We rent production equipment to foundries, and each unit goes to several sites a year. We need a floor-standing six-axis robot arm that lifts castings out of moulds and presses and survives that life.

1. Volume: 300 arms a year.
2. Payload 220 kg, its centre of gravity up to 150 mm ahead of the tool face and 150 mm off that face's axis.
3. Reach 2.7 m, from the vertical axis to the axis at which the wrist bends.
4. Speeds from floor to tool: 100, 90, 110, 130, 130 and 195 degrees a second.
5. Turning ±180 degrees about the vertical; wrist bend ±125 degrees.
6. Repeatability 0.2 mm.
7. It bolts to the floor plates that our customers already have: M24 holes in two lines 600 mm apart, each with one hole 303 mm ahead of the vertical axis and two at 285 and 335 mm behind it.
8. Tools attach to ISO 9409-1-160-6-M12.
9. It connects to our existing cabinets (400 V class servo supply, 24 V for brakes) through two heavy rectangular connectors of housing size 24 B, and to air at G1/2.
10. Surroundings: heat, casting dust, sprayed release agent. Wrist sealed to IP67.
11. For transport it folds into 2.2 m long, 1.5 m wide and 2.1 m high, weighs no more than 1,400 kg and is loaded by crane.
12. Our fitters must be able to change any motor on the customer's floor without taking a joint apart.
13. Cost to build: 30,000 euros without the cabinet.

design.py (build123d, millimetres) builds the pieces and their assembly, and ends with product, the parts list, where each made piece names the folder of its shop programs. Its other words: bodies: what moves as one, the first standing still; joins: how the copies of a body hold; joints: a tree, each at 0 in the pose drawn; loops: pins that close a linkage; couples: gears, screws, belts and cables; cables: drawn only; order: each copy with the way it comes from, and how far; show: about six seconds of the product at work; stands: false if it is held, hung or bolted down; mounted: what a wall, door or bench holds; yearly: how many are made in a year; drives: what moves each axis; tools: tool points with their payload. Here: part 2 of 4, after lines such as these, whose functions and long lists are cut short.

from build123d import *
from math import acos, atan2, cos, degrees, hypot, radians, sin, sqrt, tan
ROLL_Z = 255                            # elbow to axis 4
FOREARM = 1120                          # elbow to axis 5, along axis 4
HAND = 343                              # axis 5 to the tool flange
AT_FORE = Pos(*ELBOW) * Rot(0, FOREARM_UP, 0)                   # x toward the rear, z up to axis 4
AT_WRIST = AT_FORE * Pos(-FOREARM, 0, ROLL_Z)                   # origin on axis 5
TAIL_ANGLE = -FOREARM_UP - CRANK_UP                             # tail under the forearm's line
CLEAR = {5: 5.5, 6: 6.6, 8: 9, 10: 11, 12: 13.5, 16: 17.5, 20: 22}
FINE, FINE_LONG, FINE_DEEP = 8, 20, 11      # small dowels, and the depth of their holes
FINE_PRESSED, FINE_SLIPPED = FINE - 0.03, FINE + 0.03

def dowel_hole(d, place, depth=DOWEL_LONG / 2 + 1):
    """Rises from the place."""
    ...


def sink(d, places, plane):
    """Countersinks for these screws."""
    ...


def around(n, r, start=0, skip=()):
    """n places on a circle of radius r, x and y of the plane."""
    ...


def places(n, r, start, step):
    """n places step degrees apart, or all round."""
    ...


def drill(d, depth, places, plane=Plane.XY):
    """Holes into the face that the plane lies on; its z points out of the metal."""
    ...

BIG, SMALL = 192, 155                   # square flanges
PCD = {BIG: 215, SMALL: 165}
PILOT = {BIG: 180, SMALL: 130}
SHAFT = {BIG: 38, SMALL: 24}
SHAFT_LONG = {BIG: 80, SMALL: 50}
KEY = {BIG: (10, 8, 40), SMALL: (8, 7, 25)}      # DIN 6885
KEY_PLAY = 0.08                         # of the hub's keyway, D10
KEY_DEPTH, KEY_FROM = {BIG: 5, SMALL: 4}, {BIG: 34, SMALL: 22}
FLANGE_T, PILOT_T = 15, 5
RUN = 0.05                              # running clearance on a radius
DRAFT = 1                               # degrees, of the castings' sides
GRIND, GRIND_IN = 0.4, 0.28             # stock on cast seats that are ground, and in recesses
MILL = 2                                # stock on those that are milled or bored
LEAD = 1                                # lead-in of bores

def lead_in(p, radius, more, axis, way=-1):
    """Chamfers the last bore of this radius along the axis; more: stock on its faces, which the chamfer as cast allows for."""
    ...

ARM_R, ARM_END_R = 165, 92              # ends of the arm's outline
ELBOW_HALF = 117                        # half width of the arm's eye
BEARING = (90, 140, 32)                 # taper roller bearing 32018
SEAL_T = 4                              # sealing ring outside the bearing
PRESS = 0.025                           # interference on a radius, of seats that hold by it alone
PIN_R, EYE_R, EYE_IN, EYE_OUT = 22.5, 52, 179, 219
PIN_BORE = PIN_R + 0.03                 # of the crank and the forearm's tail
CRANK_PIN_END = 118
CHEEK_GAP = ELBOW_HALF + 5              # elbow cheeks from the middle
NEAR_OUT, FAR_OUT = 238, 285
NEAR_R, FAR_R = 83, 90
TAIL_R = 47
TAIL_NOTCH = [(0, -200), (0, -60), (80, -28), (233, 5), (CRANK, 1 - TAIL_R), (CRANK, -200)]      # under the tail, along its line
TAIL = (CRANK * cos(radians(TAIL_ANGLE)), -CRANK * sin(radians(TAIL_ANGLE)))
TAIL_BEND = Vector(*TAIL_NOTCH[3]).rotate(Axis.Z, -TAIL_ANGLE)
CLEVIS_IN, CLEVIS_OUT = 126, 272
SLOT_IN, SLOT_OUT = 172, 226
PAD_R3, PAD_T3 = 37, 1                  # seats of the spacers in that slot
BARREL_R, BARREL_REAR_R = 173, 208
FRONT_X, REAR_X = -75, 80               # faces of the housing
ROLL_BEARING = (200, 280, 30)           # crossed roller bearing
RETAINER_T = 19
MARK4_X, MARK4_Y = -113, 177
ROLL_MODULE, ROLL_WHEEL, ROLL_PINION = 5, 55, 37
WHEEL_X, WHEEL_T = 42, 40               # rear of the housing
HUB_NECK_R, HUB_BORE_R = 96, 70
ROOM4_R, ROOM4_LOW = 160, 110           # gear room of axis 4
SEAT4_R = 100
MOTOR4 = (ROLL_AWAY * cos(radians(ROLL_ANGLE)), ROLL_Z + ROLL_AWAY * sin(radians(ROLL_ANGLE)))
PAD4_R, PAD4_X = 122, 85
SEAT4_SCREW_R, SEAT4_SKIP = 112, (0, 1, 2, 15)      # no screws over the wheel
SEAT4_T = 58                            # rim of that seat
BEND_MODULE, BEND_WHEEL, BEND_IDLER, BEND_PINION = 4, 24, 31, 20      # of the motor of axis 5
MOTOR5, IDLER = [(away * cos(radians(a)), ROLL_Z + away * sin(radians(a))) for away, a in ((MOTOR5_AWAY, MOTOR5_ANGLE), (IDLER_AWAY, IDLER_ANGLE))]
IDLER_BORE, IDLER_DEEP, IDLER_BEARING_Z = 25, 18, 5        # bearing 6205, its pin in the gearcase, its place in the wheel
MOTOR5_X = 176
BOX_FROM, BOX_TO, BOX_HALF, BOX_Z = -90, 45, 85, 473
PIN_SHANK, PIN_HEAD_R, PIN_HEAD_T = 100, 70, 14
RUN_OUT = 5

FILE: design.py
PIN_SCREW_R, PIN_SINK = 60, 30          # near pin lies under a smooth cap
CASE_PLACES = [Pos(184 * cos(radians(a)), ROLL_Z + 184 * sin(radians(a))) for a in (-40, -15, 13, 42, 88)]      # screws on the gearcase's rim
LONG_PLACES = [Pos(-78, 424), Pos(-48, 90), Pos(48, 90)]       # and through its whole depth
CASE_PINS = [Pos(184 * cos(radians(a)), ROLL_Z + 184 * sin(radians(a))) for a in (-27.5, 75)]      # dowels of the gearcase
LOOK_BACK = Plane(origin=(0, 0, 0), x_dir=(0, 1, 0), z_dir=(1, 0, 0))      # x is the robot's y, y its z
LOOK_FRONT = Plane(origin=(0, 0, 0), x_dir=(0, -1, 0), z_dir=(-1, 0, 0))


FORE_WALL = 12
NEAR_WEB = [(-2, (-81, 81), (-234, -122), 20), (70, (-76, 72), (-226, -122), 22), (140, (-72, 50), (-206, -110), 24), (215, (-66, 20), (-168, -90), 24)]      # from the elbow to the barrel: height, x and y from and to, corners
FAR_WEB = [(40, (-86, 190), (128, 270), 24), (104, (-80, 78), (130, 258), 24), (200, (-74, 58), (126, 228), 26), (330, (-64, 30), (60, 160), 26)]
BULGE4 = [(0, 1, 0, 3), (34, 0.93, 8, 20), (70, 0.72, 26, 52), (SEAT4_T + 17, 0.55, 40, 88)]     # how the seat of axis 4 runs out: before the seat, share of its distance, rise, loss of radius
FLARE = [(64, (-264, -50), (276, 442)), (20, (-226, -60), (300, 424)), (-40, (-165, -60), (310, 400))]     # to the gearcase: x, y and z from and to
ROOM4 = [(FRONT_X + ROLL_BEARING[2] + 12, 0), (FRONT_X + ROLL_BEARING[2] + 12, 148), (-18, 158), (10, 171), (40, 183), (56, 164), (PAD4_X + 1, 163), (PAD4_X + 1, 0)]
BLENDS = [(12, [(-69, -122, 133), (-70, -148, 165), (-65, -164, 200), (0, -116, 112), (53, -122, 87)]), (8, [(4, -179, 305), (11, -94, 420)])]      # radius, and a point on each edge
TAIL_POCKET = [(108, -80), (108, 58), (158, 58), (262, 20), (262, -80)]      # under the tail
REAR_ZONES = [((-270, 299), (122, 470)), ((-94, 70), (122, 299)), ((122, 106), (212, 470))]       # what is machined for the gearcase: y and z from and to
SLEEVE_R = 78                           # round the elbow's pins
ROD_NEAREST = 198.5                     # direction of the rod from the tail's pin, at the end of axis 3


def across_z(z, x, y, r):
    """Rounded rectangle at a height."""
    with BuildSketch(Plane.XY.offset(z), mode=Mode.PRIVATE) as s:
        with Locations(((x[0] + x[1]) / 2, (y[0] + y[1]) / 2)):
            RectangleRounded(x[1] - x[0], y[1] - y[0], r)
    return s.sketch


def across_x(x, y, z, r=10):
    with BuildSketch(LOOK_BACK.offset(x), mode=Mode.PRIVATE) as s:
        with Locations(((y[0] + y[1]) / 2, (z[0] + z[1]) / 2)):
            RectangleRounded(y[1] - y[0], z[1] - z[0], r)
    return s.sketch


def disc(x, at, r):
    with BuildSketch(LOOK_BACK.offset(x), mode=Mode.PRIVATE) as s:
        with Locations(at):
            Circle(r)
    return s.sketch


def thinner(pair, wall):
    return pair[0] + wall, pair[1] - wall


def bulge4(wall):
    return [disc(PAD4_X - SEAT4_T - away + (wall / 2 if away > SEAT4_T else 0), (k * MOTOR4[0], MOTOR4[1] + rise), PAD4_R - loss - wall) for away, k, rise, loss in BULGE4]


def make_forearm_housing(raw=False):
    """Origin on the elbow, x to the rear, z toward axis 4. raw: as cast, with stock on the seats and without the holes."""
    more, less = (GRIND, GRIND_IN) if raw else (0, 0)
    roll = Axis((0, 0, ROLL_Z), (1, 0, 0))
    with BuildPart() as p:
        with BuildSketch(Plane.XZ):
            with BuildLine():
                Polyline((REAR_X, ROLL_Z), (FRONT_X - more, ROLL_Z), (FRONT_X - more, ROLL_Z + BARREL_R), (FRONT_X + 18, ROLL_Z + BARREL_R))
                Spline((FRONT_X + 18, ROLL_Z + BARREL_R), (0, ROLL_Z + 184), (REAR_X - 20, ROLL_Z + BARREL_REAR_R), tangents=[(1, 0), (1, 0)])
                Polyline((REAR_X - 20, ROLL_Z + BARREL_REAR_R), (REAR_X, ROLL_Z + BARREL_REAR_R), (REAR_X, ROLL_Z))
            make_face()
        revolve(axis=roll)
        loft([across_z(*s) for s in NEAR_WEB])
        loft([across_z(*s) for s in FAR_WEB])
        loft([across_x(*s) for s in FLARE])
        extrude(across_x(*FLARE[0]), amount=REAR_X - FLARE[0][0])
        loft(bulge4(0))
        extrude(disc(PAD4_X + more, MOTOR4, PAD4_R), amount=-SEAT4_T - more, taper=3)
        for r, points in BLENDS:
            fillet([p.edges().sort_by_distance(q)[0] for q in points], r)
        with BuildSketch(Plane.XZ.offset(-CLEVIS_IN)):         # tail that the rod pulls
            Circle(FAR_R - 4)
            with Locations(TAIL):
                Circle(TAIL_R - 1)
            with Locations((150, 60)):
                Circle(30)
            make_hull()
        extrude(amount=1 + CLEVIS_IN - CLEVIS_OUT, taper=DRAFT)
        with BuildSketch(Plane.XZ.offset(5 - CLEVIS_IN)) as notch:
            with Locations(Location((0, 0), -TAIL_ANGLE)):
                Polygon(*TAIL_NOTCH, align=None)
            fillet(notch.vertices().sort_by_distance(TAIL_BEND)[0], 40)
        extrude(amount=CLEVIS_IN - CLEVIS_OUT - 10, mode=Mode.SUBTRACT)
        with BuildSketch(Plane.XZ.offset(-CLEVIS_IN)):         # its eye
            with Locations(TAIL):
                Circle(TAIL_R)
        extrude(amount=CLEVIS_IN - CLEVIS_OUT, taper=DRAFT)
        for side, out, r in ((-1, NEAR_OUT, NEAR_R), (1, FAR_OUT, FAR_R)):      # bosses of the elbow
            with BuildSketch(Plane.XZ.offset(-side * CHEEK_GAP)):
                Circle(r)
            extrude(amount=side * (CHEEK_GAP - out - more), taper=DRAFT)
        with BuildSketch(Plane.XZ.offset(MARK4_Y)):         # mark of axis 4, over the retainer
            with Locations((MARK4_X, ROLL_Z)):
                Circle(17)
            with Locations((FRONT_X + 24, ROLL_Z)):
                Rectangle(10, 50)
            make_hull()
        extrude(amount=14, taper=DRAFT)
        with Locations((FRONT_X + 16, -MARK4_Y, ROLL_Z)):
            Box(30, 28, 46)
        box_middle = (BOX_FROM + BOX_TO) / 2
        with BuildSketch(Plane.XY.offset(BOX_Z + more)):      # terminal box
            with Locations((box_middle, 0)):
                RectangleRounded(BOX_TO - BOX_FROM, 2 * BOX_HALF, 6)
        extrude(amount=-90 - more)
        # hollows
        with BuildPart(mode=Mode.PRIVATE) as room:
            with BuildSketch(Plane.XZ):
                Polygon(*[(x, ROLL_Z + r) for x, r in ROOM4], align=None)
            revolve(axis=roll)
            with Locations((0, 0, ROOM4_LOW)):
                Box(400, 600, 200, align=(Align.CENTER, Align.CENTER, Align.MAX), mode=Mode.SUBTRACT)
            loft([across_x(x, thinner(y, FORE_WALL), thinner(z, FORE_WALL)) for x, y, z in FLARE[:2]])
            extrude(across_x(FLARE[0][0], thinner(FLARE[0][1], FORE_WALL), thinner(FLARE[0][2], FORE_WALL)), amount=PAD4_X + 2 - FLARE[0][0])
            loft(bulge4(FORE_WALL))
            for web in (NEAR_WEB, FAR_WEB):
                loft([across_z(max(z, ROOM4_LOW), thinner(x, FORE_WALL), thinner(y, FORE_WALL), r - 8) for z, x, y, r in web[1:]])
            with Locations((ROOM4[0][0], 0, 0)):        # not into the seat of the bearing
                Box(200, 900, 900, align=(Align.MAX, Align.CENTER, Align.MIN), mode=Mode.SUBTRACT)
            for (low, high), (x0, x1) in (((-NEAR_OUT + PIN_SINK + 12, -CHEEK_GAP - FORE_WALL), (-62, 58)), ((CLEVIS_IN + 12, CLEVIS_OUT - 28), (-66, 62))):      # over the pins
                with BuildSketch(Plane.XZ.offset(-high)):
                    with Locations(((x0 + x1) / 2, 0)):
                        Rectangle(x1 - x0, ROOM4_LOW + 6, align=(Align.CENTER, Align.MIN))
                    Circle(SLEEVE_R, mode=Mode.SUBTRACT)
                extrude(amount=high - low)
            drill(26, 44, CASE_PLACES + LONG_PLACES, LOOK_BACK.offset(REAR_X + 6))        # bosses of the gearcase's screws
            with Locations(Pos(0, -NEAR_OUT, 0) * Rot(-90, 0, 0)):        # wall round the near pin's head
                Cylinder(PIN_HEAD_R + FORE_WALL / 2, PIN_SINK + FORE_WALL, align=(Align.CENTER, Align.CENTER, Align.MIN), mode=Mode.SUBTRACT)
        add(room.part, mode=Mode.SUBTRACT)
        with BuildSketch(Plane.XZ.offset(-CLEVIS_OUT + 14)) as pocket:
            Polygon(*TAIL_POCKET, align=None)
            fillet(pocket.vertices().filter_by_position(Axis.Z, 0, 100), 12)
        extrude(amount=CLEVIS_OUT - CLEVIS_IN - 28, mode=Mode.SUBTRACT)
        with BuildSketch(Plane.XZ.offset(PAD_T3 - SLOT_IN)):      # slot of the rod's eye
            with Locations(TAIL):
                Circle(EYE_R + 2)
                with Locations((280 * cos(radians(ROD_NEAREST)), 280 * sin(radians(ROD_NEAREST)))):
                    Circle(70)
            make_hull()
            with Locations(TAIL):
                Circle(EYE_R + 10)
        extrude(amount=SLOT_IN - SLOT_OUT - 2 * PAD_T3, mode=Mode.SUBTRACT)
        for y, side in ((SLOT_IN - PAD_T3, 1), (SLOT_OUT + PAD_T3, -1)):       # seats of its spacers
            with BuildSketch(Plane.XZ.offset(-y)):
                with Locations(TAIL):
                    Circle(PAD_R3)
            extrude(amount=-side * (PAD_T3 + more))
        with Locations(Rot(90, 0, 0)):      # room for the arm's eye
            Cylinder(ARM_END_R + 4, 2 * CHEEK_GAP, mode=Mode.SUBTRACT)
        with Locations((50, 0, -16)):
            Box(100, 2 * CHEEK_GAP, 200, mode=Mode.SUBTRACT)
        with Locations((box_middle, 0, BOX_Z + more)):
            Box(BOX_TO - BOX_FROM - 48, 2 * BOX_HALF - 24, 34 + more, align=(Align.CENTER, Align.CENTER, Align.MAX), mode=Mode.SUBTRACT)
        with BuildSketch(Plane.XZ.offset(BOX_HALF)):
            with Locations((-27, 440)):
                RectangleRounded(86, 34, 12)
        extrude(amount=-1.5, mode=Mode.SUBTRACT)
        front, seat4, tail_face = LOOK_FRONT.offset(-FRONT_X), LOOK_BACK.offset(PAD4_X), Plane.XZ.offset(-CLEVIS_IN)
        middle = [Pos(0, ROLL_Z)]
        drill(2 * BARREL_R + 2, 30, middle, front.offset(30 + more))       # the box hangs over the retainer
        drill(ROLL_BEARING[1] - 0.02 - 2 * more, ROLL_BEARING[2] + more, middle, front.offset(more))
        lead_in(p, ROLL_BEARING[1] / 2 - 0.01 - more, more, Axis.X, 0)
        drill(256, 60, middle, front)
        drill(2 * (SEAT4_R - more), 50 + more, [Pos(*MOTOR4)], seat4.offset(more))
        with Locations((48, MOTOR4[0] - PAD4_R, 118)):          # slot in the seat's rim
            Box(6, 80, 32, mode=Mode.SUBTRACT)
        drill(2 * (PIN_BORE - more), 200, [Pos(*TAIL)], tail_face.offset(10))
        with Locations(Pos(0, -NEAR_OUT, 0) * Rot(90, 0, 0)):        # lets the near pin in under the seat of axis 4
            Cylinder(PIN_HEAD_R + 1, 110, align=(Align.CENTER, Align.CENTER, Align.MIN), mode=Mode.SUBTRACT)
        for side, out in ((-1, NEAR_OUT), (1, FAR_OUT)):
            face = Plane(origin=(0, side * (out + more), 0), x_dir=(1, 0, 0), z_dir=(0, side, 0))
            drill(PIN_SHANK + 0.04 - 2 * more, 200, [Pos()], face)
            if side < 0:
                drill(2 * PIN_HEAD_R + 0.4 - 2 * less, PIN_SINK + more - less, [Pos()], face)
                with Locations(Pos(0, PIN_SINK - NEAR_OUT - less, 0) * Rot(90, 0, 0)):        # run-out of the wheel
                    Cylinder(PIN_HEAD_R + 2, RUN_OUT - less, align=(Align.CENTER, Align.CENTER, Align.MIN), mode=Mode.SUBTRACT)
        if raw:
            rear = p.faces().filter_by_position(Axis.X, REAR_X - 0.01, REAR_X + 0.01).sort_by(SortBy.AREA)[-1]
            for low, high in REAR_ZONES:
                with BuildSketch(LOOK_BACK.offset(REAR_X), mode=Mode.PRIVATE) as zone:
                    with Locations(((low[0] + high[0]) / 2, (low[1] + high[1]) / 2)):
                        Rectangle(high[0] - low[0], high[1] - low[1])
                add(Solid.extrude(rear, Vector(more, 0, 0)) & extrude(zone.sketch, amount=more, mode=Mode.PRIVATE))
            return p.part
        drill(14, 14, [Pos(MARK4_X, ROLL_Z)], Plane.XZ.offset(MARK4_Y + 14))
        drill(8, 24, [Pos(0, ROLL_Z) * q for q in around(16, 157, 11.25)], front)
        drill(8, 26, [Pos(*MOTOR4) * q for q in around(16, SEAT4_SCREW_R, 11.25, SEAT4_SKIP)], seat4)
        drill(10, 28, CASE_PLACES + LONG_PLACES, LOOK_BACK.offset(REAR_X))
        drill(FINE_PRESSED, FINE_DEEP, CASE_PINS, LOOK_BACK.offset(REAR_X))
        drill(10, 22, PLATE_PLACES, Plane.XY.offset(BOX_Z))
        for side, out in ((-1, NEAR_OUT - PIN_SINK), (1, FAR_OUT)):
            drill(10, 28, around(6, PIN_SCREW_R, 30), Plane(origin=(0, side * out, 0), x_dir=(1, 0, 0), z_dir=(0, side, 0)))
    return p.part


AT_ROLL = AT_FORE * Pos(0, 0, ROLL_Z)   # on axis 4, beside the elbow
AT_BEND = AT_WRIST * Rot(-90, 0, 0)     # z along axis 5


def half(points):
    """Half section of a piece that is turned about x: points (x, radius)."""
    with BuildSketch(Plane.XZ, mode=Mode.PRIVATE) as s:
        Polygon(*points, align=None)
    return s.sketch


def make_taper_bearing_cone(bore, outside, width):
    """Small end on z = 0."""
    mid = (bore + outside) / 4
    with BuildPart() as p:
        with BuildSketch(Plane.XZ):
            Polygon((bore / 2, 0), (mid - 4, 0), (mid + 4, width), (bore / 2, width), align=None)
        revolve(axis=Axis.Z)
    return p.part


def make_taper_bearing_cup(bore, outside, width):
    """In the cone's coordinates."""
    mid = (bore + outside) / 4 + RUN
    with BuildPart() as p:
        with BuildSketch(Plane.XZ):
            Polygon((mid - 4, 0), (outside / 2, 0), (outside / 2, width), (mid + 4, width), align=None)
        revolve(axis=Axis.Z)
    return p.part


def make_bearing_ring(inner, outer, width):
    """One ring of a needle bearing, from z = 0."""
    with BuildPart() as p:
        Cylinder(outer, width, align=(Align.CENTER, Align.CENTER, Align.MIN))
        Cylinder(inner, width, align=(Align.CENTER, Align.CENTER, Align.MIN), mode=Mode.SUBTRACT)
    return p.part


def make_thrust_ring(bore, outside, width, inside):
    """Inner or outer ring of a bearing that takes thrust both ways, from z = 0."""
    mid, deep = (bore + outside) / 4, (outside - bore) / 18
    race = mid if inside else mid + RUN * 1.5
    edge = (bore if inside else outside) / 2
    with BuildPart() as p:
        with BuildSketch(Plane.XZ):
            Polygon((edge, 0), (race - deep, 0), (race + deep, width / 2), (race - deep, width), (edge, width), align=None)
        revolve(axis=Axis.Z)
    return p.part


PIN_HOLLOW = (60, 100)                  # in the elbow's pins
STOCK = 0.15                            # for the grinder, on turned seats
RELIEF_T, RELIEF = 2.5, 0.3             # run-out of the grinding wheel


def relieve(radius, z):
    """Groove in a shank, from a shoulder at z downward."""
    with BuildPart(mode=Mode.PRIVATE) as ring:
        Cylinder(radius + 1, RELIEF_T, align=(Align.CENTER, Align.CENTER, Align.MAX))
        Cylinder(radius - RELIEF, RELIEF_T, align=(Align.CENTER, Align.CENTER, Align.MAX), mode=Mode.SUBTRACT)
    add(Pos(0, 0, z) * ring.part, mode=Mode.SUBTRACT)


def make_pin_spacer(thick):
    with BuildPart() as p:
        Cylinder(34, thick, align=(Align.CENTER, Align.CENTER, Align.MIN))
        Cylinder(PIN_R + 0.1, thick, align=(Align.CENTER, Align.CENTER, Align.MIN), mode=Mode.SUBTRACT)
    return p.part


def make_elbow_pin(cheek):
    """Head on z = 0, shank toward -z through a cheek of this thickness into the arm's bearing."""
    shoulder = cheek + CHEEK_GAP - ELBOW_HALF + SEAL_T
    with BuildPart() as p:
        Cylinder(PIN_HEAD_R, PIN_HEAD_T, align=(Align.CENTER, Align.CENTER, Align.MIN))
        Cylinder(PIN_SHANK / 2, shoulder, align=(Align.CENTER, Align.CENTER, Align.MAX))
        Cylinder(BEARING[0] / 2 + PRESS, shoulder + BEARING[2], align=(Align.CENTER, Align.CENTER, Align.MAX))
        chamfer(p.edges().filter_by(GeomType.CIRCLE).sort_by(Axis.Z)[0], LEAD)
        chamfer(p.edges().sort_by(Axis.Z)[-1], LEAD)
        relieve(PIN_SHANK / 2, 0)
        relieve(BEARING[0] / 2 + PRESS, -shoulder)
        drill(*PIN_HOLLOW, [Pos()], Plane(origin=(0, 0, -shoulder - BEARING[2]), z_dir=(0, 0, -1)))
        drill(CLEAR[10], PIN_HEAD_T, around(6, PIN_SCREW_R, 30), Plane.XY.offset(PIN_HEAD_T))
    return p.part


def make_elbow_cap():
    with BuildPart() as p:
        Cylinder(PIN_HEAD_R + 0.23, 4, align=(Align.CENTER, Align.CENTER, Align.MAX))
        chamfer(p.edges().sort_by(Axis.Z)[0], 0.5)
    return p.part


def make_crank_pin():
    """Head on the rod's outer side; z = 0 under the head, shank toward -z."""
    with BuildPart() as p:
        Cylinder(32, 5, align=(Align.CENTER, Align.CENTER, Align.MIN))
        Cylinder(PIN_R + 0.01, EYE_OUT - CRANK_PIN_END, align=(Align.CENTER, Align.CENTER, Align.MAX))
        chamfer([p.edges().sort_by(Axis.Z)[k] for k in (0, -1)], 1)
        relieve(PIN_R + 0.01, 0)
        drill(12, 32, [Pos()], Plane(origin=(0, 0, CRANK_PIN_END - EYE_OUT), z_dir=(0, 0, -1)))
    return p.part


def make_tail_pin():
    """Head inside the tail; z = 0 under the head, shank toward -z."""
    with BuildPart() as p:
        Cylinder(32, 8, align=(Align.CENTER, Align.CENTER, Align.MIN))
        Cylinder(PIN_R + 0.01, CLEVIS_OUT - CLEVIS_IN - 1, align=(Align.CENTER, Align.CENTER, Align.MAX))
        chamfer([p.edges().sort_by(Axis.Z)[k] for k in (0, -1)], 1)
        relieve(PIN_R + 0.01, 0)
        drill(12, 32, [Pos()], Plane(origin=(0, 0, CLEVIS_IN - CLEVIS_OUT + 1), z_dir=(0, 0, -1)))
    return p.part


def make_pin_disc():
    with BuildPart() as p:
        Cylinder(32, 8, align=(Align.CENTER, Align.CENTER, Align.MIN))
        chamfer(p.edges().sort_by(Axis.Z)[-1], 1)
        Cylinder(CLEAR[12] / 2, 8, align=(Align.CENTER, Align.CENTER, Align.MIN), mode=Mode.SUBTRACT)
    return p.part


# ---------------------------------------------------------------- axis 4: hub, gears, reducer
ROLL_DISC_R, ROLL_DISC_X, ROLL_DISC_T = 159, -117, 20
TUBE_SCREWS, TUBE_SCREW_R = 18, 146
ADAPTOR_T, ADAPTOR_SIDE = 82, 160
CASE4_T, LEAD4, PILOT4_H = 46, 5, 2.5      # RV-125N
ADAPTOR_PLACES = [Pos(94 * cos(radians(90 * k + a)), 94 * sin(radians(90 * k + a))) for k in range(4) for a in (-18, 18)]
ADAPTOR_PINS = [Pos(64, 64), Pos(-64, -64)]     # dowels between reducer and adaptor


TIGHT = 0.005                           # interference on a radius, of ball bearings on shafts
SLIDES = 0.01                           # play on a radius, of seats that are pushed together by hand


def gear_outline(module, teeth):
    """Involute teeth, 20 degrees, thinned for backlash."""
    pitch, tip, root = module * teeth / 2, module * (teeth / 2 + 1), module * (teeth / 2 - 1.25)
    base = pitch * cos(radians(20))
    thick = (3.1416 / 2 - 0.04) / teeth + tan(radians(20)) - radians(20)
    start = max(base, root)
    with BuildSketch(mode=Mode.PRIVATE) as s:
        Circle(root)
        with BuildSketch(mode=Mode.PRIVATE) as tooth:
            with BuildLine():
                flank = []
                for k in range(5):
                    r = start + (tip - start) * k / 4
                    roll = sqrt(max((r / base)**2 - 1, 0))
                    a = thick - (roll - atan2(roll, 1))
                    flank.append((r * cos(a), r * sin(a)))
                low = atan2(flank[0][1], flank[0][0])
                if base > root:         # the hob rounds the foot
                    low += 0.05 * module / root
                foot = ((root - 1) * cos(low), (root - 1) * sin(low))
                Line(foot, flank[0])
                Spline(*flank)
                Line(flank[-1], (flank[-1][0], -flank[-1][1]))
                Spline(*[(x, -y) for x, y in reversed(flank)])
                Line((flank[0][0], -flank[0][1]), (foot[0], -foot[1]))
                Line((foot[0], -foot[1]), foot)
            make_face()
        with PolarLocations(0, teeth):
            add(tooth.sketch)
    return s.sketch


def tooth_gaps(module, teeth, turn=0):
    """What the hob takes out of the blank."""
    with BuildSketch(mode=Mode.PRIVATE) as s:
        Circle(module * (teeth / 2 + 1) + 1)
        add(Rot(0, 0, turn) * gear_outline(module, teeth), mode=Mode.SUBTRACT)
    return s.sketch


def tip_radius(module, teeth):
    return module * (teeth / 2 + 1)


SEAL4 = (230, 260, 15)                  # shaft seal round the hub, in the retainer
HUB_END, HUB_LIP = 70, 62               # rear end of the hub; what holds the bearing of the shafts of axes 5 and 6


def make_retainer(raw=False):
    """Holds the roll bearing and the seal; on axis 4, from x = 0 on the housing toward -x. raw: as cast, with stock on the seats and without the holes."""
    more, less = (GRIND, GRIND_IN) if raw else (0, 0)
    lip, seat = SEAL4[0] / 2 + 3, SEAL4[1] / 2
    with BuildPart() as p:
        revolve(half([(more, lip - less), (more, BARREL_R), (-RETAINER_T, BARREL_R - 0.5), (-RETAINER_T, seat - less), (SEAL4[2] - RETAINER_T - less, seat - less), (SEAL4[2] - RETAINER_T - less, lip - less)]), axis=Axis.X)
        if raw:
            return p.part
        drill(CLEAR[8], 30, around(16, 157, 11.25), LOOK_FRONT.offset(RETAINER_T))
        sink(8, around(16, 157, 11.25), LOOK_FRONT.offset(RETAINER_T))
    return p.part


def make_roll_hub(raw=False):
    """On axis 4, x from the elbow. raw: as cast, with stock on the seats and without the holes."""
    more, less = (GRIND, GRIND_IN) if raw else (0, 0)
    x, bearing, seat = ROLL_DISC_X, FRONT_X, ROLL_BEARING[0] / 2 + TIGHT
    journal, shaft = SEAL4[0] / 2, REAR_BEARING[1] / 2
    rear = WHEEL_X + 2
    with BuildPart() as p:
        revolve(half([(x - more, HUB_BORE_R - less), (x - more, ROLL_DISC_R), (x + ROLL_DISC_T, ROLL_DISC_R - 0.5), (x + ROLL_DISC_T, journal + less), (bearing + less, journal + less), (bearing + less, seat + less),
                      (bearing + ROLL_BEARING[2] - 1, seat + less), (bearing + ROLL_BEARING[2] - 1, HUB_NECK_R + less), (HUB_END + more, HUB_NECK_R + less), (HUB_END + more, shaft + SLIDES - less), (rear + less, shaft + SLIDES - less),
                      (rear + less, HUB_LIP), (rear - 8, HUB_LIP), (rear - 26, HUB_NECK_R - 16), (bearing + 4, HUB_NECK_R - 14), (bearing - 8, journal - 18), (x + 22, journal - 18), (x + 10, HUB_BORE_R - less)]), axis=Axis.X)
        if raw:
            return p.part
        drill(10, 18, around(TUBE_SCREWS, TUBE_SCREW_R), LOOK_FRONT.offset(-x))
        drill(10, 28, around(12, 83), LOOK_BACK.offset(HUB_END))
    return p.part


def make_roll_spacer():
    """Between the roll bearing and the wheel."""
    with BuildPart() as p:
        revolve(half([(FRONT_X + ROLL_BEARING[2], HUB_NECK_R + 0.05), (FRONT_X + ROLL_BEARING[2], 107), (WHEEL_X, 107), (WHEEL_X, HUB_NECK_R + 0.05)]), axis=Axis.X)
    return p.part


def make_roll_wheel(raw=False):
    """Its web holds the bearing in the hub. raw: turned, with stock for the grinder."""
    tip, less, end = tip_radius(ROLL_MODULE, ROLL_WHEEL), STOCK if raw else 0, WHEEL_X + WHEEL_T
    with BuildPart() as p:
        revolve(half([(WHEEL_X - less, HUB_NECK_R + SLIDES - less), (WHEEL_X - less, tip - 1), (WHEEL_X + 1, tip), (end - 1, tip), (end, tip - 1), (end, HUB_LIP), (HUB_END - less, HUB_LIP), (HUB_END - less, HUB_NECK_R + RELIEF), (HUB_END - RELIEF_T, HUB_NECK_R + RELIEF), (HUB_END - RELIEF_T, HUB_NECK_R + SLIDES - less)]), axis=Axis.X)
        if raw:
            return p.part
        with BuildSketch(LOOK_BACK.offset(WHEEL_X)):
            add(tooth_gaps(ROLL_MODULE, ROLL_WHEEL))
        extrude(amount=WHEEL_T, mode=Mode.SUBTRACT)
        drill(CLEAR[10], end - HUB_END, around(12, 83), LOOK_BACK.offset(end))
    return p.part


PINION_T, PINION_SPIGOT, PINION_SUNK = 38, 5, 24     # the spigot centres it in the reducer; its screws lie in a recess


def make_roll_pinion(raw=False):
    """On the axis of motor 4, x from the elbow. raw: turned, with stock for the grinder."""
    tip, more, end = tip_radius(ROLL_MODULE, ROLL_PINION), STOCK if raw else 0, WHEEL_X + PINION_T
    with BuildPart() as p:
        revolve(half([(WHEEL_X + PINION_SUNK, 0), (WHEEL_X + PINION_SUNK, 50), (WHEEL_X, 50), (WHEEL_X, tip - 1), (WHEEL_X + 1, tip), (end - 1, tip), (end + more, tip - 1), (end + more, 15 - SLIDES + more), (end + PINION_SPIGOT - 1, 15 - SLIDES + more), (end + PINION_SPIGOT, 14), (end + PINION_SPIGOT, 0)]), axis=Axis.X)
        if raw:
            return p.part
        with BuildSketch(LOOK_BACK.offset(WHEEL_X)):
            add(tooth_gaps(ROLL_MODULE, ROLL_PINION))
        extrude(amount=PINION_T, mode=Mode.SUBTRACT)
        drill(CLEAR[10], PINION_T, around(8, 38), LOOK_FRONT.offset(-WHEEL_X))
    return p.part


def make_reducer_case(body, length, core, flange, low, high, screws, screw_r, screw, sunk=False, taps=(), way=16, pilot=0):
    """Smaller cycloidal reducer: the output leaves at z = 0, the motor's side is +z."""
    with BuildPart() as p:
        Cylinder(body, length, align=(Align.CENTER, Align.CENTER, Align.MIN))
        with Locations((0, 0, low)):
            Cylinder(flange, high - low, align=(Align.CENTER, Align.CENTER, Align.MIN))
        if pilot:
            Cylinder(pilot, PILOT4_H, align=(Align.CENTER, Align.CENTER, Align.MAX))
        for r, a, b in ((core, -PILOT4_H if pilot else 0, 16), (core - 12, 16, length - 26), (core, length - 26, length - 8), (way, length - 8, length)):
            with Locations((0, 0, a)):
                Cylinder(r + RUN, b - a, align=(Align.CENTER, Align.CENTER, Align.MIN), mode=Mode.SUBTRACT)
        if screws:
            drill(CLEAR[screw], high - low, around(screws, screw_r, 11.25), Plane.XY.offset(high))
            if taps:
                drill(8, 20, taps, Plane.XY.offset(high))
                drill(FINE_PRESSED, FINE_DEEP, ADAPTOR_PINS, Plane.XY.offset(high))
            if sunk:
                drill(1.5 * screw + 1.5, screw + 1, around(screws, screw_r, 11.25), Plane(origin=(0, 0, low), x_dir=(1, 0, 0), z_dir=(0, 0, -1)))
    return p.part


def make_reducer_output(length, core, face, lead, screws, screw_r, screw, start=0, step=None, bore=50, neck=0, pins=()):
    """In the case's coordinates; the face that drives is a disc of radius face, lead proud of the case."""
    with BuildPart() as p:
        for r, a, b in ((core, -lead, 16 - RUN), (core - 12, 16 - RUN, length - 26 + RUN), (core, length - 26 + RUN, length - 8 - RUN)):
            with Locations((0, 0, a)):
                Cylinder(r, b - a, align=(Align.CENTER, Align.CENTER, Align.MIN))
        with Locations((0, 0, -lead)):
            Cylinder(face, lead - 0.5, align=(Align.CENTER, Align.CENTER, Align.MIN))
        if bore:
            with Locations((0, 0, length)):
                Cylinder(15, bore, align=(Align.CENTER, Align.CENTER, Align.MAX), mode=Mode.SUBTRACT)
        if neck:        # toward the side where the drive comes in
            with Locations((0, 0, length + neck)):
                Cylinder(14, neck + 12, align=(Align.CENTER, Align.CENTER, Align.MAX))
        drill(screw, 1.7 * screw, places(screws, screw_r, start, step), Plane(origin=(0, 0, -lead), x_dir=(1, 0, 0), z_dir=(0, 0, -1)))
        if pins:
            drill(FINE_PRESSED, FINE_DEEP, pins, Plane(origin=(0, 0, -lead), x_dir=(1, 0, 0), z_dir=(0, 0, -1)))
    return p.part


def make_motor_adaptor(raw=False):
    """Bare aluminium, from the reducer of axis 4 (z = 0) to its motor. raw: as cast, with stock on the seats and without the holes."""
    more = MILL if raw else 0
    with BuildPart() as p:
        with BuildSketch(Plane.XY.offset(-more)):
            Circle(PAD4_R - 18)
            Rectangle(BIG + 2, BIG + 2, mode=Mode.INTERSECT)
        extrude(amount=14 + more)
        with BuildSketch():
            outline = Rectangle(ADAPTOR_SIDE, ADAPTOR_SIDE)
            chamfer(outline.vertices(), 34)
        extrude(amount=ADAPTOR_T)
        with Locations(*[Pos(x, side * (ADAPTOR_SIDE / 2 + 3), ADAPTOR_T / 2) for side in (-1, 1) for x in (-6, 6)]):       # ribs
            Box(5, 6, ADAPTOR_T)
        with BuildSketch(Plane.XY.offset(ADAPTOR_T + more)):
            RectangleRounded(BIG, BIG, 10)
        extrude(amount=-28 - more)
        Cylinder(73, ADAPTOR_T + more, align=(Align.CENTER, Align.CENTER, Align.MIN), mode=Mode.SUBTRACT)
        Cylinder(73, more + 1, align=(Align.CENTER, Align.CENTER, Align.MAX), mode=Mode.SUBTRACT)
        motor = Plane.XY.offset(ADAPTOR_T)
        drill(PILOT[BIG] - 2 * more, PILOT_T + 1, [Pos()], motor.offset(more))
        if raw:
            return p.part
        drill(12, 28, around(4, PCD[BIG] / 2, 45), motor)
        drill(17, ADAPTOR_T - 14, ADAPTOR_PLACES, motor)         # way of the driver
        drill(CLEAR[8], 14, ADAPTOR_PLACES, Plane.XY.offset(14))
        for q in ADAPTOR_PINS:
            dowel_hole(FINE_SLIPPED, q, FINE_DEEP)
    return p.part


# ---------------------------------------------------------------- rear gearcase with motors 5 and 6
CASE_T = MOTOR5_X - REAR_X
CASE_SIDE, SIDE_COVER = -264, (140, 376)
SIDE_PLATE = (62, 118, 5, 4)            # its cover: width, height, thickness, corners
COVER_PLACES = [Pos(x, z) for x in (-19, 19) for z in (-47, 47)]
SIDE_PLACES = [Pos(*SIDE_COVER) * q for q in COVER_PLACES]


def gearcase_outline(inset):
    """y and z, seen from behind."""
    with BuildSketch(mode=Mode.PRIVATE) as s:
        Polygon((CASE_SIDE, 442), (-50, 442), (118, 322), (124, 72), (-104, 72), (-104, 276), (CASE_SIDE, 276), align=None)
        fillet(s.vertices(), 10)
        if inset:
            offset(amount=-inset, kind=Kind.INTERSECTION)
    return s.sketch


CASE_WALL, CASE_FLOOR, CASE_RIM = 12, 18, 20
OIL_PLUG = Pos(170 * cos(radians(62)), ROLL_Z + 170 * sin(radians(62)))        # M16x1.5, on the flange
OIL_BOSS = (15, 6)


def make_gearcase(raw=False):
    """In the forearm's coordinates. raw: as cast, with stock on the seats and without the holes."""
    more = MILL if raw else 0
    front, back = LOOK_BACK.offset(REAR_X), LOOK_BACK.offset(MOTOR5_X)
    with BuildPart() as p:
        with BuildSketch(front.offset(-more)):
            with Locations((0, ROLL_Z)):
                Circle(BARREL_REAR_R)
            Rectangle(600, 144, mode=Mode.SUBTRACT)
            with Locations((324, 0)):
                Rectangle(400, 210, mode=Mode.SUBTRACT)
        extrude(amount=CASE_RIM + more, taper=DRAFT)
        with BuildSketch(front.offset(CASE_RIM)):
            with Locations(OIL_PLUG):
                Circle(OIL_BOSS[0])
        extrude(amount=OIL_BOSS[1], taper=DRAFT)
        with BuildSketch(front.offset(-more)):
            add(gearcase_outline(0))
        extrude(amount=CASE_T + 2 * more, taper=DRAFT / 2)
        chamfer(p.faces().sort_by(Axis.X)[-1].edges(), 4 + more)
        with BuildPart(mode=Mode.PRIVATE) as room:
            with BuildSketch(front.offset(-more)):
                add(gearcase_outline(CASE_WALL))
                with Locations(MOTOR4):
                    Circle(PAD4_R + 16, mode=Mode.SUBTRACT)
                with Locations(IDLER):
                    Circle(tip_radius(BEND_MODULE, BEND_IDLER) + 4)
                with Locations((CASE_SIDE, SIDE_COVER[1])):      # thicker behind the side cover
                    Rectangle(48, 152, mode=Mode.SUBTRACT)
            extrude(amount=CASE_T - CASE_FLOOR + more)
            drill(28, CASE_T, LONG_PLACES, back)
        add(room.part, mode=Mode.SUBTRACT)
        with BuildSketch(front.offset(-more)):      # round the reducer of axis 4
            with Locations(MOTOR4):
                Circle(PAD4_R + 4)
        extrude(amount=CASE4_T + 22 + more, mode=Mode.SUBTRACT)
        with BuildSketch(front.offset(-more)):      # over the heads of the wheel's screws
            with Locations((0, ROLL_Z)):
                Circle(148)
        extrude(amount=15 + more, mode=Mode.SUBTRACT)
        for place in (Pos(*MOTOR5), Pos(0, ROLL_Z)):
            drill(PILOT[SMALL] - 2 * more, CASE_FLOOR + 12, [place], back.offset(more))
        with BuildSketch(Plane.XZ.offset(-CASE_SIDE)):          # to the motor's pinion
            with Locations(SIDE_COVER):
                RectangleRounded(30, 60, 8)
        extrude(amount=-30, mode=Mode.SUBTRACT)
        if raw:
            return p.part
        drill(IDLER_BORE, IDLER_DEEP, [Pos(-IDLER[0], IDLER[1])], LOOK_FRONT.offset(CASE_FLOOR - MOTOR5_X))
        for place in (Pos(*MOTOR5), Pos(0, ROLL_Z)):
            drill(10, 17, [place * q for q in around(4, PCD[SMALL] / 2, 45)], back)
        drill(CLEAR[10], CASE_T, LONG_PLACES, back)
        drill(CLEAR[10], CASE_RIM, CASE_PLACES, front.offset(CASE_RIM))
        drill(FINE_SLIPPED, FINE_DEEP, [Pos(-q.position.X, q.position.Y) for q in CASE_PINS], LOOK_FRONT.offset(-REAR_X))
        drill(16, 50, [OIL_PLUG], front.offset(CASE_RIM + OIL_BOSS[1]))
        drill(8, 16, BRACKET_PLACES, back)
        drill(8, 16, SIDE_PLACES, Plane.XZ.offset(-CASE_SIDE))
    return p.part


def make_gearcase_cover():
    """z = 0 on the gearcase's side."""
    with BuildPart() as p:
        with BuildSketch():
            RectangleRounded(*SIDE_PLATE[:2], SIDE_PLATE[3])
        extrude(amount=SIDE_PLATE[2])
        drill(CLEAR[8], SIDE_PLATE[2], COVER_PLACES, Plane.XY.offset(SIDE_PLATE[2]))
    return p.part


# ---------------------------------------------------------------- tube and wrist
WHEEL5_X, WHEEL5_T = 128, 26            # wheels of axis 5 in the gearcase
REAR_BEARING, FRONT_BEARING, INNER_BEARING = (80, 140, 26), (70, 110, 20), (30, 47, 9)      # 6216, 6014, 61906
FRONT_BEARING_X = 130                   # before axis 5
BEND_SHAFT_R, BEND_SHAFT_END, FLANGE_SHAFT_R, FLANGE_SHAFT_END = 35, 45, 20, 24
JOINT_X, JOINT_R = 945, 113             # tube to wrist, before the elbow
JOINT_SCREWS, JOINT_SCREW_R = 8, 97
TUBE_R1, TUBE_R2, TUBE_BORE = 80, 75, 63
DRUM_NEAR, DRUM_FAR, DRUM_NEAR_R, DRUM_FAR_R = 104, 140, 100, 118
BEND_BODY_R, BEND_FLANGE_R, BEND_LONG = 84, 104, 160
BEND_SKIP = (0, 15)                     # no screws over the shafts
BEND_FACE_R, BEND_LEAD = 83.9, 18
BEND_CORE = 63
HAND_SCREWS, HAND_SCREW_R, HAND_SCREW_FROM, HAND_SCREW_STEP = 7, 76.5, -99, 33      # those that the cover leaves free
HAND_R, HAND_FROM, HAND_TO = 99, 180, 295
DISC_R, DISC_IN, DISC_OUT = 95, 108, 134
OBLONG_R, OBLONG_AWAY, OBLONG_OUT = 67, 122, 178
COVER5_T = 26
GEAR6_MODULE, GEAR6_WHEEL, GEAR6_IDLER = 2, 30, 40         # under the oblong cover
GEAR6_AWAY = GEAR6_MODULE * (GEAR6_WHEEL + GEAR6_IDLER)
GEAR6_Y, GEAR6_T = 150, 16
HAND_BEARINGS = [(0, (25, 47, 12)), (-GEAR6_AWAY, (25, 47, 12))]     # 6005
HAND_WALL, NECK_REACH = 12, 40          # neck from the gears to the barrel: its wall, and its reach past axis 6
NECK = [(-215, -55), (-165, -55), (-116, -20), (-116, 20), (-165, 55), (-215, 55)]      # x and z; slanted, so that it clears the wrist at the ends of axis 5
HAND_BEARING_Y, HAND_IDLER_BEARING_Z = DISC_OUT - 16, 3
FLANGE_R, FLANGE_IN = 98, 318
TOOL_R, FLANGE_SUNK = 100, 8.5          # tool flange; its screws' heads lie in its recess's floor
HAND_PINS = [Pos(-45, z) for z in (-54, 54)]        # dowels of the hand and of the tool flange
FLANGE_PINS = [Pos(0, z) for z in (-62, 62)]


def make_tube(raw=False):
    """x = 0 beside the elbow, on axis 4. raw: as cast, with stock on the seats and without the holes."""
    x, more, less = ROLL_DISC_X, GRIND if raw else 0, GRIND_IN if raw else 0
    with BuildPart() as p:
        revolve(half([(x - 60, TUBE_BORE), (x + 4 + more, TUBE_BORE), (x + 4 + more, HUB_BORE_R - 0.03 + less), (x + less, HUB_BORE_R - 0.03 + less), (x + less, ROLL_DISC_R), (x - 18, ROLL_DISC_R - 0.5), (x - 18, 104), (x - 60, TUBE_R1 + 2), (x - 90, TUBE_R1),
                      (40 - JOINT_X, TUBE_R2), (25 - JOINT_X, TUBE_R2 + 6), (25 - JOINT_X, JOINT_R - 0.5), (-JOINT_X - more, JOINT_R), (-JOINT_X - more, TUBE_BORE + 5 - less), (5 - JOINT_X, TUBE_BORE + 5 - less), (5 - JOINT_X, TUBE_BORE), (50 - JOINT_X, TUBE_BORE), (60 - JOINT_X, TUBE_BORE + 3), (x - 90, TUBE_BORE + 5)]), axis=Axis.X)
        if raw:
            return p.part
        drill(CLEAR[10], 18, around(TUBE_SCREWS, TUBE_SCREW_R), LOOK_FRONT.offset(18 - x))
        drill(CLEAR[12], 25, around(JOINT_SCREWS, JOINT_SCREW_R, 22.5), LOOK_BACK.offset(25 - JOINT_X))
    return p.part


WRIST_WALL = 12
BEND_SEAT_Y = 40                        # of the reducer's flange in the drum


def make_wrist_housing(raw=False):
    """Origin on axis 5, x toward the forearm. raw: as cast, with stock on the seats and without the holes."""
    joint, more, less = FOREARM - JOINT_X, GRIND if raw else 0, GRIND_IN if raw else 0
    seat, sleeve = FRONT_BEARING[1] / 2 + SLIDES, FRONT_BEARING[1] / 2 + 10
    with BuildPart() as p:
        with BuildSketch(Plane.XY):
            Polygon((0, -DRUM_NEAR), (DRUM_NEAR_R, -DRUM_NEAR), (DRUM_NEAR_R + 3, -DRUM_NEAR + 20), (DRUM_FAR_R - 6, 30), (DRUM_FAR_R, 50), (DRUM_FAR_R, DRUM_FAR + more), (0, DRUM_FAR + more), align=None)
        revolve(axis=Axis.Y)
        with BuildSketch(LOOK_BACK.offset(joint - 25)):
            Circle(98)
        with BuildSketch(LOOK_BACK.offset(50)):
            RectangleRounded(176, 150, 50)
        loft()
        with BuildSketch(LOOK_BACK.offset(joint - 25)):
            Circle(JOINT_R)
        extrude(amount=25 + less)
        chamfer(p.edges().filter_by(GeomType.CIRCLE).sort_by(Axis.X)[-2], 5)
        with BuildPart(mode=Mode.PRIVATE) as room:      # between the drum and the bearing
            with BuildSketch(LOOK_BACK.offset(joint - 25 - WRIST_WALL / 2)):
                Circle(98 - WRIST_WALL)
            with BuildSketch(LOOK_BACK.offset(50)):
                RectangleRounded(176 - 2 * WRIST_WALL, 150 - 2 * WRIST_WALL, 50 - WRIST_WALL)
            loft()
            with Locations(Pos(FRONT_BEARING_X - 9, 0, 0) * Rot(0, 90, 0)):
                Cylinder(sleeve, 60, align=(Align.CENTER, Align.CENTER, Align.MIN), mode=Mode.SUBTRACT)
            with Locations(Pos(0, BEND_SEAT_Y - 28, 0) * Rot(-90, 0, 0)):      # round the reducer's flange and screws
                Cylinder(DRUM_FAR_R, 100, align=(Align.CENTER, Align.CENTER, Align.MIN), mode=Mode.SUBTRACT)
        add(room.part, mode=Mode.SUBTRACT)
        with BuildSketch(LOOK_BACK.offset(joint)):
            Circle(TUBE_BORE + 4.95 + less)
        extrude(amount=4 + more)
        drill(2 * (seat - less), joint + 4 + more - FRONT_BEARING_X - less, [Pos()], LOOK_BACK.offset(joint + 4 + more))
        drill(FRONT_BEARING[1] - 12, joint, [Pos()], LOOK_BACK.offset(joint + 4))
        far = Plane(origin=(0, DRUM_FAR + more, 0), x_dir=(1, 0, 0), z_dir=(0, 1, 0))
        drill(2 * (BEND_BODY_R + RUN - less), 400, [Pos()], far)
        drill(2 * (BEND_FLANGE_R + RUN - less), DRUM_FAR - BEND_SEAT_Y + more - less, [Pos()], far)
        drill(2 * BEND_FACE_R + 1, DRUM_NEAR - DISC_IN + BEND_LEAD + 0.5, [Pos()], Plane.XZ.offset(DRUM_NEAR))
        if raw:
            return p.part
        drill(12, 24, around(JOINT_SCREWS, JOINT_SCREW_R, 22.5), LOOK_BACK.offset(joint))
        drill(8, 22, around(16, 96, 11.25, BEND_SKIP), far.offset(BEND_SEAT_Y - DRUM_FAR))
        drill(6, 16, around(8, 111), far)
    return p.part


def make_drum_cover(raw=False):
    """z = 0 on the drum's far end; liquid gasket seals it. raw: without the holes."""
    with BuildPart() as p:
        Cylinder(DRUM_FAR_R, 10, align=(Align.CENTER, Align.CENTER, Align.MIN))
        Cylinder(BEND_FLANGE_R, 5, align=(Align.CENTER, Align.CENTER, Align.MAX))
        chamfer(p.edges().filter_by(GeomType.CIRCLE).sort_by(Axis.Z)[-1], 3)
        if not raw:
            drill(CLEAR[6], 10, around(8, 111), Plane.XY.offset(10))
    return p.part


def oblong(r):
    with BuildSketch(mode=Mode.PRIVATE) as s:
        with Locations((-OBLONG_AWAY / 2, 0)):
            SlotCenterToCenter(OBLONG_AWAY, 2 * r)
    return s.sketch


OBLONG_PLACES = [Pos(x, z) for x in (-OBLONG_AWAY + 8, -8) for z in (-57, 57)] + [Pos(46, 34), Pos(46, -34), Pos(-OBLONG_AWAY - 46, 34), Pos(-OBLONG_AWAY - 46, -34)]


def neck(inset):
    with BuildSketch(mode=Mode.PRIVATE) as s:
        Polygon(*NECK, align=None)
        fillet(s.vertices(), 12)
        if inset:
            offset(amount=-inset, kind=Kind.INTERSECTION)
    return s.sketch

def make_hand(raw=False):
    """Origin on axis 5, axis 6 along -x. raw: as cast, with stock on the seats and without the holes."""
    more, less, stock = (GRIND, GRIND_IN, MILL) if raw else (0, 0, 0)
    disc, top, front = Plane.XZ.offset(DISC_IN), Plane.XZ.offset(OBLONG_OUT), LOOK_FRONT.offset(HAND_TO)
    with BuildPart() as p:
        with BuildSketch(disc.offset(-more)):
            Circle(DISC_R)
        extrude(amount=DISC_OUT - DISC_IN + more)
        with BuildSketch(disc):
            add(oblong(OBLONG_R))
        extrude(amount=OBLONG_OUT - DISC_IN + stock)
        with BuildSketch(LOOK_FRONT.offset(HAND_FROM)):
            Circle(HAND_R)
        extrude(amount=HAND_TO - HAND_FROM + more)
        chamfer(p.edges().filter_by(GeomType.CIRCLE).filter_by(lambda e: abs(e.center().X + HAND_FROM) < 0.1 and e.radius > 90), 42)
        with BuildSketch(Plane.XZ.offset(DISC_IN + 8)):     # from the gears to the barrel, round the shaft of axis 6
            add(neck(0))
        extrude(amount=-DISC_IN - 8 - NECK_REACH, taper=DRAFT)
        # hollows
        with BuildSketch(top.offset(stock)):         # room of the gears of axis 6
            add(oblong(OBLONG_R - 16))
        extrude(amount=DISC_OUT - OBLONG_OUT - stock, mode=Mode.SUBTRACT)
        with BuildSketch(Plane.XY):                 # behind the reducer
            Polygon((-HAND_TO - more, 0), (-HAND_TO - more, BEND_BODY_R - 2), (-HAND_FROM - 44, BEND_BODY_R - 2), (-HAND_FROM - 12, 50), (-HAND_FROM - 12, 0), align=None)
        revolve(axis=Axis.X, mode=Mode.SUBTRACT)
        with BuildSketch(Plane.XZ.offset(DISC_IN - HAND_WALL)):
            add(neck(HAND_WALL))
        extrude(amount=HAND_WALL - DISC_IN - NECK_REACH + HAND_WALL, taper=DRAFT, mode=Mode.SUBTRACT)
        drill(2 * (BEND_BODY_R + RUN - less), 62 + more, [Pos()], front.offset(more))
        for x in (0, -GEAR6_AWAY):
            drill(31, OBLONG_OUT + (18 if x else 0), [Pos(x, 0)], top)
        for x, size in HAND_BEARINGS:
            drill(size[1] + 2 * SLIDES - 2 * stock, DISC_OUT - HAND_BEARING_Y - stock, [Pos(x, 0)], Plane.XZ.offset(DISC_OUT))
        if raw:
            return p.part
        for x, size in HAND_BEARINGS:
            with Locations(Plane.XZ.offset(HAND_BEARING_Y + 12) * Pos(x, 0)):
                Cylinder(INNER_CLIP[47][0] / 2, INNER_CLIP[47][1] + CLIP_PLAY, align=(Align.CENTER, Align.CENTER, Align.MIN), mode=Mode.SUBTRACT)
        drill(17, 19, [Pos(-GEAR6_AWAY / 2, 0)], Plane.XZ.offset(DISC_OUT))
        drill(6, 18, OBLONG_PLACES, top)
        drill(8, 20, around(16, 91.3, 11.25), front)
        drill(FINE_SLIPPED, FINE_DEEP, HAND_PINS, Plane(origin=(0, -DISC_IN, 0), x_dir=(1, 0, 0), z_dir=(0, 1, 0)))
        drill(CLEAR[10], DISC_OUT - DISC_IN, places(HAND_SCREWS, HAND_SCREW_R, HAND_SCREW_FROM, HAND_SCREW_STEP), Plane.XZ.offset(DISC_OUT))
    return p.part


def make_hand_cover(raw=False):
    """z = 0 on the hand, along axis 5; liquid gasket seals it. raw: as cast, with stock on the seat and without the holes."""
    more = MILL if raw else 0
    with BuildPart() as p:
        with BuildSketch(Plane.XY.offset(-more)):
            add(oblong(OBLONG_R))
        extrude(amount=COVER5_T - 6 + more, taper=DRAFT / 2)
        chamfer(p.faces().sort_by(Axis.Z)[-1].edges(), 4)
        with BuildSketch(Plane.XY.offset(COVER5_T - 6)):
            add(oblong(OBLONG_R - 16))
        extrude(amount=6, taper=20)
        with BuildSketch(Plane.XY.offset(-more)):
            add(oblong(OBLONG_R - 18))
        extrude(amount=COVER5_T - 10 + more, taper=DRAFT, mode=Mode.SUBTRACT)
        if not raw:
            drill(CLEAR[6], COVER5_T, OBLONG_PLACES, Plane.XY.offset(COVER5_T))
    return p.part


def make_tool_flange(raw=False):
    """ISO 9409-1-160-6-M12; z = 0 on the reducer, z toward the tool. raw: without the holes."""
    thick = HAND - FLANGE_IN
    with BuildPart() as p:
        Cylinder(TOOL_R, thick, align=(Align.CENTER, Align.CENTER, Align.MIN))
        chamfer(p.edges().filter_by(GeomType.CIRCLE).sort_by(Axis.Z)[-1], 1)
        top = Plane.XY.offset(thick)
        drill(100, 8, [Pos()], top)
        if raw:
            return p.part
        drill(12, thick, around(6, 80), top)
        drill(12, 12, [Pos(80 * cos(radians(30)), 80 * sin(radians(30)))], top)
        drill(CLEAR[8], thick, around(12, 40), top)
        drill(15, FLANGE_SUNK, around(12, 40), top.offset(-8))
        for q in FLANGE_PINS:
            dowel_hole(FINE_SLIPPED, q, FINE_DEEP)
    return p.part


def make_bend_reducer_case():
    """Right-angle reducer of axis 5: the output leaves at z = 0, the shafts come in at its +x side."""
    with BuildPart() as p:
        Cylinder(BEND_BODY_R, BEND_LONG, align=(Align.CENTER, Align.CENTER, Align.MIN))
        with Locations((0, 0, 130)):
            Cylinder(BEND_FLANGE_R, 20, align=(Align.CENTER, Align.CENTER, Align.MIN))
        for r, low, high in ((74, 0, 16), (62, 16, BEND_CORE - 26), (74, BEND_CORE - 26, BEND_LONG)):
            with Locations((0, 0, low)):
                Cylinder(r + RUN, high - low, align=(Align.CENTER, Align.CENTER, Align.MIN), mode=Mode.SUBTRACT)
        with Locations(Pos(0, 0, DISC_IN - BEND_LEAD) * Rot(0, 90, 0)):
            Cylinder(BEND_SHAFT_R + 3, 100, align=(Align.CENTER, Align.CENTER, Align.MIN), mode=Mode.SUBTRACT)
        drill(CLEAR[8], 20, around(16, 96, 11.25), Plane.XY.offset(150))
    return p.part


# ---------------------------------------------------------------- shafts and gears of axes 5 and 6
CIRCLIP = {17: (16.2, 1), 25: (23.9, 1.2), 30: (28.6, 1.5), 70: (67, 2.5), 80: (76.5, 2.5)}        # DIN 471: groove, thickness
INNER_CLIP = {35: (37, 1.5), 47: (49.5, 1.75), 52: (55, 2)}            # DIN 472
CLIP_PLAY = 0.15
HOB_WAY = 28                            # run-out of the hob before a shoulder
BODY5, BODY6 = 42, 24                   # radius of the shafts' thick parts
TUBE5, TUBE6 = (35, 30), (20, 16)       # radius outside and inside, of the tubes between their ends
PLUG_R5, PLUG_R6, PLUG_LONG = 34.75, 19.75, 34     # turned ends of the tubes, pressed into sockets
TUBE5_FROM, TUBE5_TO = PLUG_LONG, -914  # floors of the sockets, x from the elbow
TUBE6_FROM, TUBE6_TO = 100, -880
BEND_FRONT, FLANGE_FRONT = BEND_SHAFT_END - FOREARM, FLANGE_SHAFT_END - FOREARM
INNER_BEARING_X = BEND_FRONT + 28       # behind the input gear of axis 5
GEAR5_R, GEAR6_R = 29, 14               # seats of the bevel gears


def make_circlip(d, inside=False):
    """On a shaft, or inside a bore, of this diameter; from z = 0."""
    groove, thick = (INNER_CLIP if inside else CIRCLIP)[d]
    wide = 2.2 + d / 20
    inner, outer = (groove / 2 - wide, groove / 2 - 0.05) if inside else (groove / 2 + 0.05, groove / 2 + wide)
    with BuildPart() as p:
        with BuildSketch():
            Circle(outer)
            Circle(inner, mode=Mode.SUBTRACT)
            with Locations((outer, 0)):
                Rectangle(2 * wide + 4, 5, mode=Mode.SUBTRACT)
        extrude(amount=thick)
    return p.part


def make_tooth_wheel(module, teeth, profile, start, end, raw=False):
    """profile: half section (radius, height); teeth from start to end. raw: turned, with stock for the grinder."""
    with BuildPart() as p:
        with BuildSketch(Plane.XZ):
            Polygon(*profile, align=None)
        revolve(axis=Axis.Z)
        if not raw:
            with BuildSketch(Plane.XY.offset(start)):
                add(tooth_gaps(module, teeth))
            extrude(amount=end - start, mode=Mode.SUBTRACT)
    return p.part


PINION5_LIP = 4                         # rests on the end of motor 5's shaft


def make_bend_pinion(raw=False):
    """On the shaft of motor 5, in the motor's coordinates. raw: turned, with stock for the grinder."""
    start, end, stop = MOTOR5_X - WHEEL5_X - WHEEL5_T, MOTOR5_X - WHEEL5_X, SHAFT_LONG[SMALL]
    hub = stop + PINION5_LIP
    tip, bore = tip_radius(BEND_MODULE, BEND_PINION), SHAFT[SMALL] / 2 + SLIDES - (STOCK if raw else 0)
    with BuildPart() as p:
        with BuildSketch(Plane.XZ):
            Polygon((bore, start), (tip - 1, start), (tip, start + 1), (tip, end - 1), (tip - 1, end), (26, end), (26, hub), (8, hub), (8, stop), (16, stop), (16, stop - 4), (bore, stop - 4), align=None)      # with a run-out for the keyway
        revolve(axis=Axis.Z)
        if raw:
            return p.part
        with BuildSketch(Plane.XY.offset(start)):
            add(tooth_gaps(BEND_MODULE, BEND_PINION))
        extrude(amount=WHEEL5_T, mode=Mode.SUBTRACT)
        wide, high, long = KEY[SMALL]
        with Locations((SHAFT[SMALL] / 2 - KEY_DEPTH[SMALL], 0, start)):
            Box(high + 0.2, wide + KEY_PLAY, stop - start, align=(Align.MIN, Align.CENTER, Align.MIN), mode=Mode.SUBTRACT)
    return p.part


def make_pinion_disc():
    """Holds the pinion on the shaft of motor 5."""
    with BuildPart() as p:
        Cylinder(18, 5, align=(Align.CENTER, Align.CENTER, Align.MIN))
        chamfer(p.edges().sort_by(Axis.Z)[-1], 1)
        Cylinder(CLEAR[6] / 2, 5, align=(Align.CENTER, Align.CENTER, Align.MIN), mode=Mode.SUBTRACT)
    return p.part


def make_bend_idler(raw=False):
    """Runs on a ball bearing 6205; from z = 0."""
    tip, seat, less = tip_radius(BEND_MODULE, BEND_IDLER), 26 - TIGHT, STOCK if raw else 0
    groove, wide = INNER_CLIP[52][0] / 2, INNER_CLIP[52][1] + CLIP_PLAY
    clip = IDLER_BEARING_Z + 15
    return make_tooth_wheel(BEND_MODULE, BEND_IDLER, [(23.5, 0), (tip - 1, 0), (tip, 1), (tip, WHEEL5_T - 1), (tip - 1, WHEEL5_T), (seat - less, WHEEL5_T), (seat - less, clip + wide), (groove, clip + wide), (groove, clip), (seat - less, clip),
                                                       (seat - less, IDLER_BEARING_Z + less), (23.5, IDLER_BEARING_Z + less)], 0, WHEEL5_T, raw)


def make_bearing_pin(seat, width, collar, pressed, raw=False):
    """Carries an idler's ball bearing (bore and width of the seat); z = 0 on the collar's face toward the bearing, the pressed end points to -z. collar: radius and thickness; pressed: radius and length. raw: turned, with stock for the grinder."""
    groove, clip = CIRCLIP[seat]
    more = STOCK if raw else 0
    r, wide = seat / 2 + TIGHT, clip + CLIP_PLAY
    with BuildPart() as p:
        with BuildSketch(Plane.XZ):
            Polygon((0, -collar[1] - pressed[1]), (pressed[0] + PRESS - 1, -collar[1] - pressed[1]), (pressed[0] + PRESS + more, 1 - collar[1] - pressed[1] + more), (pressed[0] + PRESS + more, -collar[1] - RELIEF_T), (pressed[0] - RELIEF, -collar[1] - RELIEF_T), (pressed[0] - RELIEF, -collar[1]),
                    (collar[0], -collar[1]), (collar[0], 0), (r - RELIEF, 0), (r - RELIEF, RELIEF_T), (r + more, RELIEF_T), (r + more, width), (groove / 2, width), (groove / 2, width + wide), (r + more, width + wide), (r + more, width + wide + 1 - more), (r - 0.8, width + wide + 1.8), (0, width + wide + 1.8), align=None)
        revolve(axis=Axis.Z)
    return p.part


def make_idler_pin(raw=False):
    return make_bearing_pin(IDLER_BORE, 15, (17, MOTOR5_X - CASE_FLOOR - WHEEL5_X - IDLER_BEARING_Z - 15), (IDLER_BORE / 2, IDLER_DEEP - 1), raw)


def make_hand_idler_pin(raw=False):
    return make_bearing_pin(17, 10, (11, GEAR6_Y + HAND_IDLER_BEARING_Z - DISC_OUT), (8.5, 18), raw)


def make_bend_shaft(raw=False):
    """Rear end of the hollow shaft of axis 5, with its wheel; x from the elbow on axis 4. raw: turned, with stock for the grinder."""
    tip, seat, more, end = tip_radius(BEND_MODULE, BEND_WHEEL), REAR_BEARING[0] / 2 + TIGHT, STOCK if raw else 0, WHEEL5_X + WHEEL5_T
    low, high = WHEEL_X + 2, WHEEL_X + 2 + REAR_BEARING[2]
    socket = PLUG_R5 - PRESS
    groove, wide = CIRCLIP[80][0] / 2, CIRCLIP[80][1] + CLIP_PLAY
    with BuildPart() as p:
        revolve(half([(0, socket - more), (0, seat - 1), (1 + more, seat + more), (low - wide, seat + more), (low - wide, groove), (low, groove), (low, seat + more), (high - RELIEF_T, seat + more), (high - RELIEF_T, seat - RELIEF), (high, seat - RELIEF), (high, 46), (WHEEL5_X - HOB_WAY, 46), (WHEEL5_X - HOB_WAY, BODY5),
                      (WHEEL5_X, BODY5), (WHEEL5_X, tip - 1), (WHEEL5_X + 1, tip), (end - 1, tip), (end, tip - 1), (end, BODY6 + 2), (TUBE5_FROM, BODY6 + 2), (TUBE5_FROM, socket + RELIEF), (TUBE5_FROM - RELIEF_T, socket + RELIEF), (TUBE5_FROM - RELIEF_T, socket - more)]), axis=Axis.X)
        if raw:
            return p.part
        with BuildSketch(LOOK_BACK.offset(WHEEL5_X)):
            add(tooth_gaps(BEND_MODULE, BEND_WHEEL))
        extrude(amount=WHEEL5_T, mode=Mode.SUBTRACT)
    return p.part


def make_shaft_tube(start, end, size, plug):
    """Middle of a shaft, turned at both ends; x from the elbow on axis 4."""
    with BuildPart() as p:
        revolve(half([(start, size[1]), (start, plug - 1), (start - 1, plug), (start - PLUG_LONG, plug), (start - PLUG_LONG, size[0]), (end + PLUG_LONG, size[0]), (end + PLUG_LONG, plug), (end + 1, plug), (end, plug - 1), (end, size[1])]), axis=Axis.X)
    return p.part


def make_bend_nose(raw=False):
    """Front end of the hollow shaft of axis 5: carries the reducer's input gear, a bearing in the wrist and one for the inner shaft. raw: turned, with stock for the grinder."""
    more, front, rear = STOCK if raw else 0, BEND_FRONT, TUBE5_TO + PLUG_LONG
    low = FRONT_BEARING_X - FOREARM
    high, seat = low + FRONT_BEARING[2], FRONT_BEARING[0] / 2 + TIGHT
    groove, wide = CIRCLIP[70][0] / 2, CIRCLIP[70][1] + CLIP_PLAY
    bore, clip, clip_wide = INNER_BEARING[1] / 2 - TIGHT, INNER_CLIP[47][0] / 2, INNER_CLIP[47][1] + CLIP_PLAY
    floor = INNER_BEARING_X + INNER_BEARING[2]
    with BuildPart() as p:
        revolve(half([(front, bore - more), (front, GEAR5_R - 1), (front + 2 + 2 * more, GEAR5_R + PRESS + more), (INNER_BEARING_X, GEAR5_R + PRESS + more), (INNER_BEARING_X, seat + more), (low - wide, seat + more), (low - wide, groove), (low, groove), (low, seat + more), (high - RELIEF_T, seat + more), (high - RELIEF_T, seat - RELIEF), (high, seat - RELIEF), (high, 40),
                      (rear, 40), (rear, PLUG_R5 - PRESS), (TUBE5_TO, PLUG_R5 - PRESS), (TUBE5_TO, BODY6 + 2), (floor + 10, BODY6 + 2), (floor + 10, 21.5), (floor - more, 21.5), (floor - more, bore - more), (INNER_BEARING_X, bore - more), (INNER_BEARING_X, clip), (INNER_BEARING_X - clip_wide, clip), (INNER_BEARING_X - clip_wide, bore - more)]), axis=Axis.X)
    return p.part


def make_flange_shaft(raw=False):
    """Rear end of the inner shaft, on the shaft of motor 6; x from the elbow on axis 4. raw: turned."""
    end = MOTOR5_X - 8
    with BuildPart() as p:
        revolve(half([(TUBE6_FROM - PLUG_LONG, PLUG_R6 - PRESS), (TUBE6_FROM - PLUG_LONG, BODY6), (end, BODY6), (end, SHAFT[SMALL] / 2 + SLIDES), (TUBE6_FROM, SHAFT[SMALL] / 2 + SLIDES), (TUBE6_FROM, PLUG_R6 - PRESS)]), axis=Axis.X)
        if raw:
            return p.part
        wide, high, long = KEY[SMALL]
        with Locations((end, SHAFT[SMALL] / 2 - KEY_DEPTH[SMALL], 0)):
            Box(end - TUBE6_FROM, high + 0.2, wide + KEY_PLAY, align=(Align.MAX, Align.MIN, Align.CENTER), mode=Mode.SUBTRACT)
    return p.part
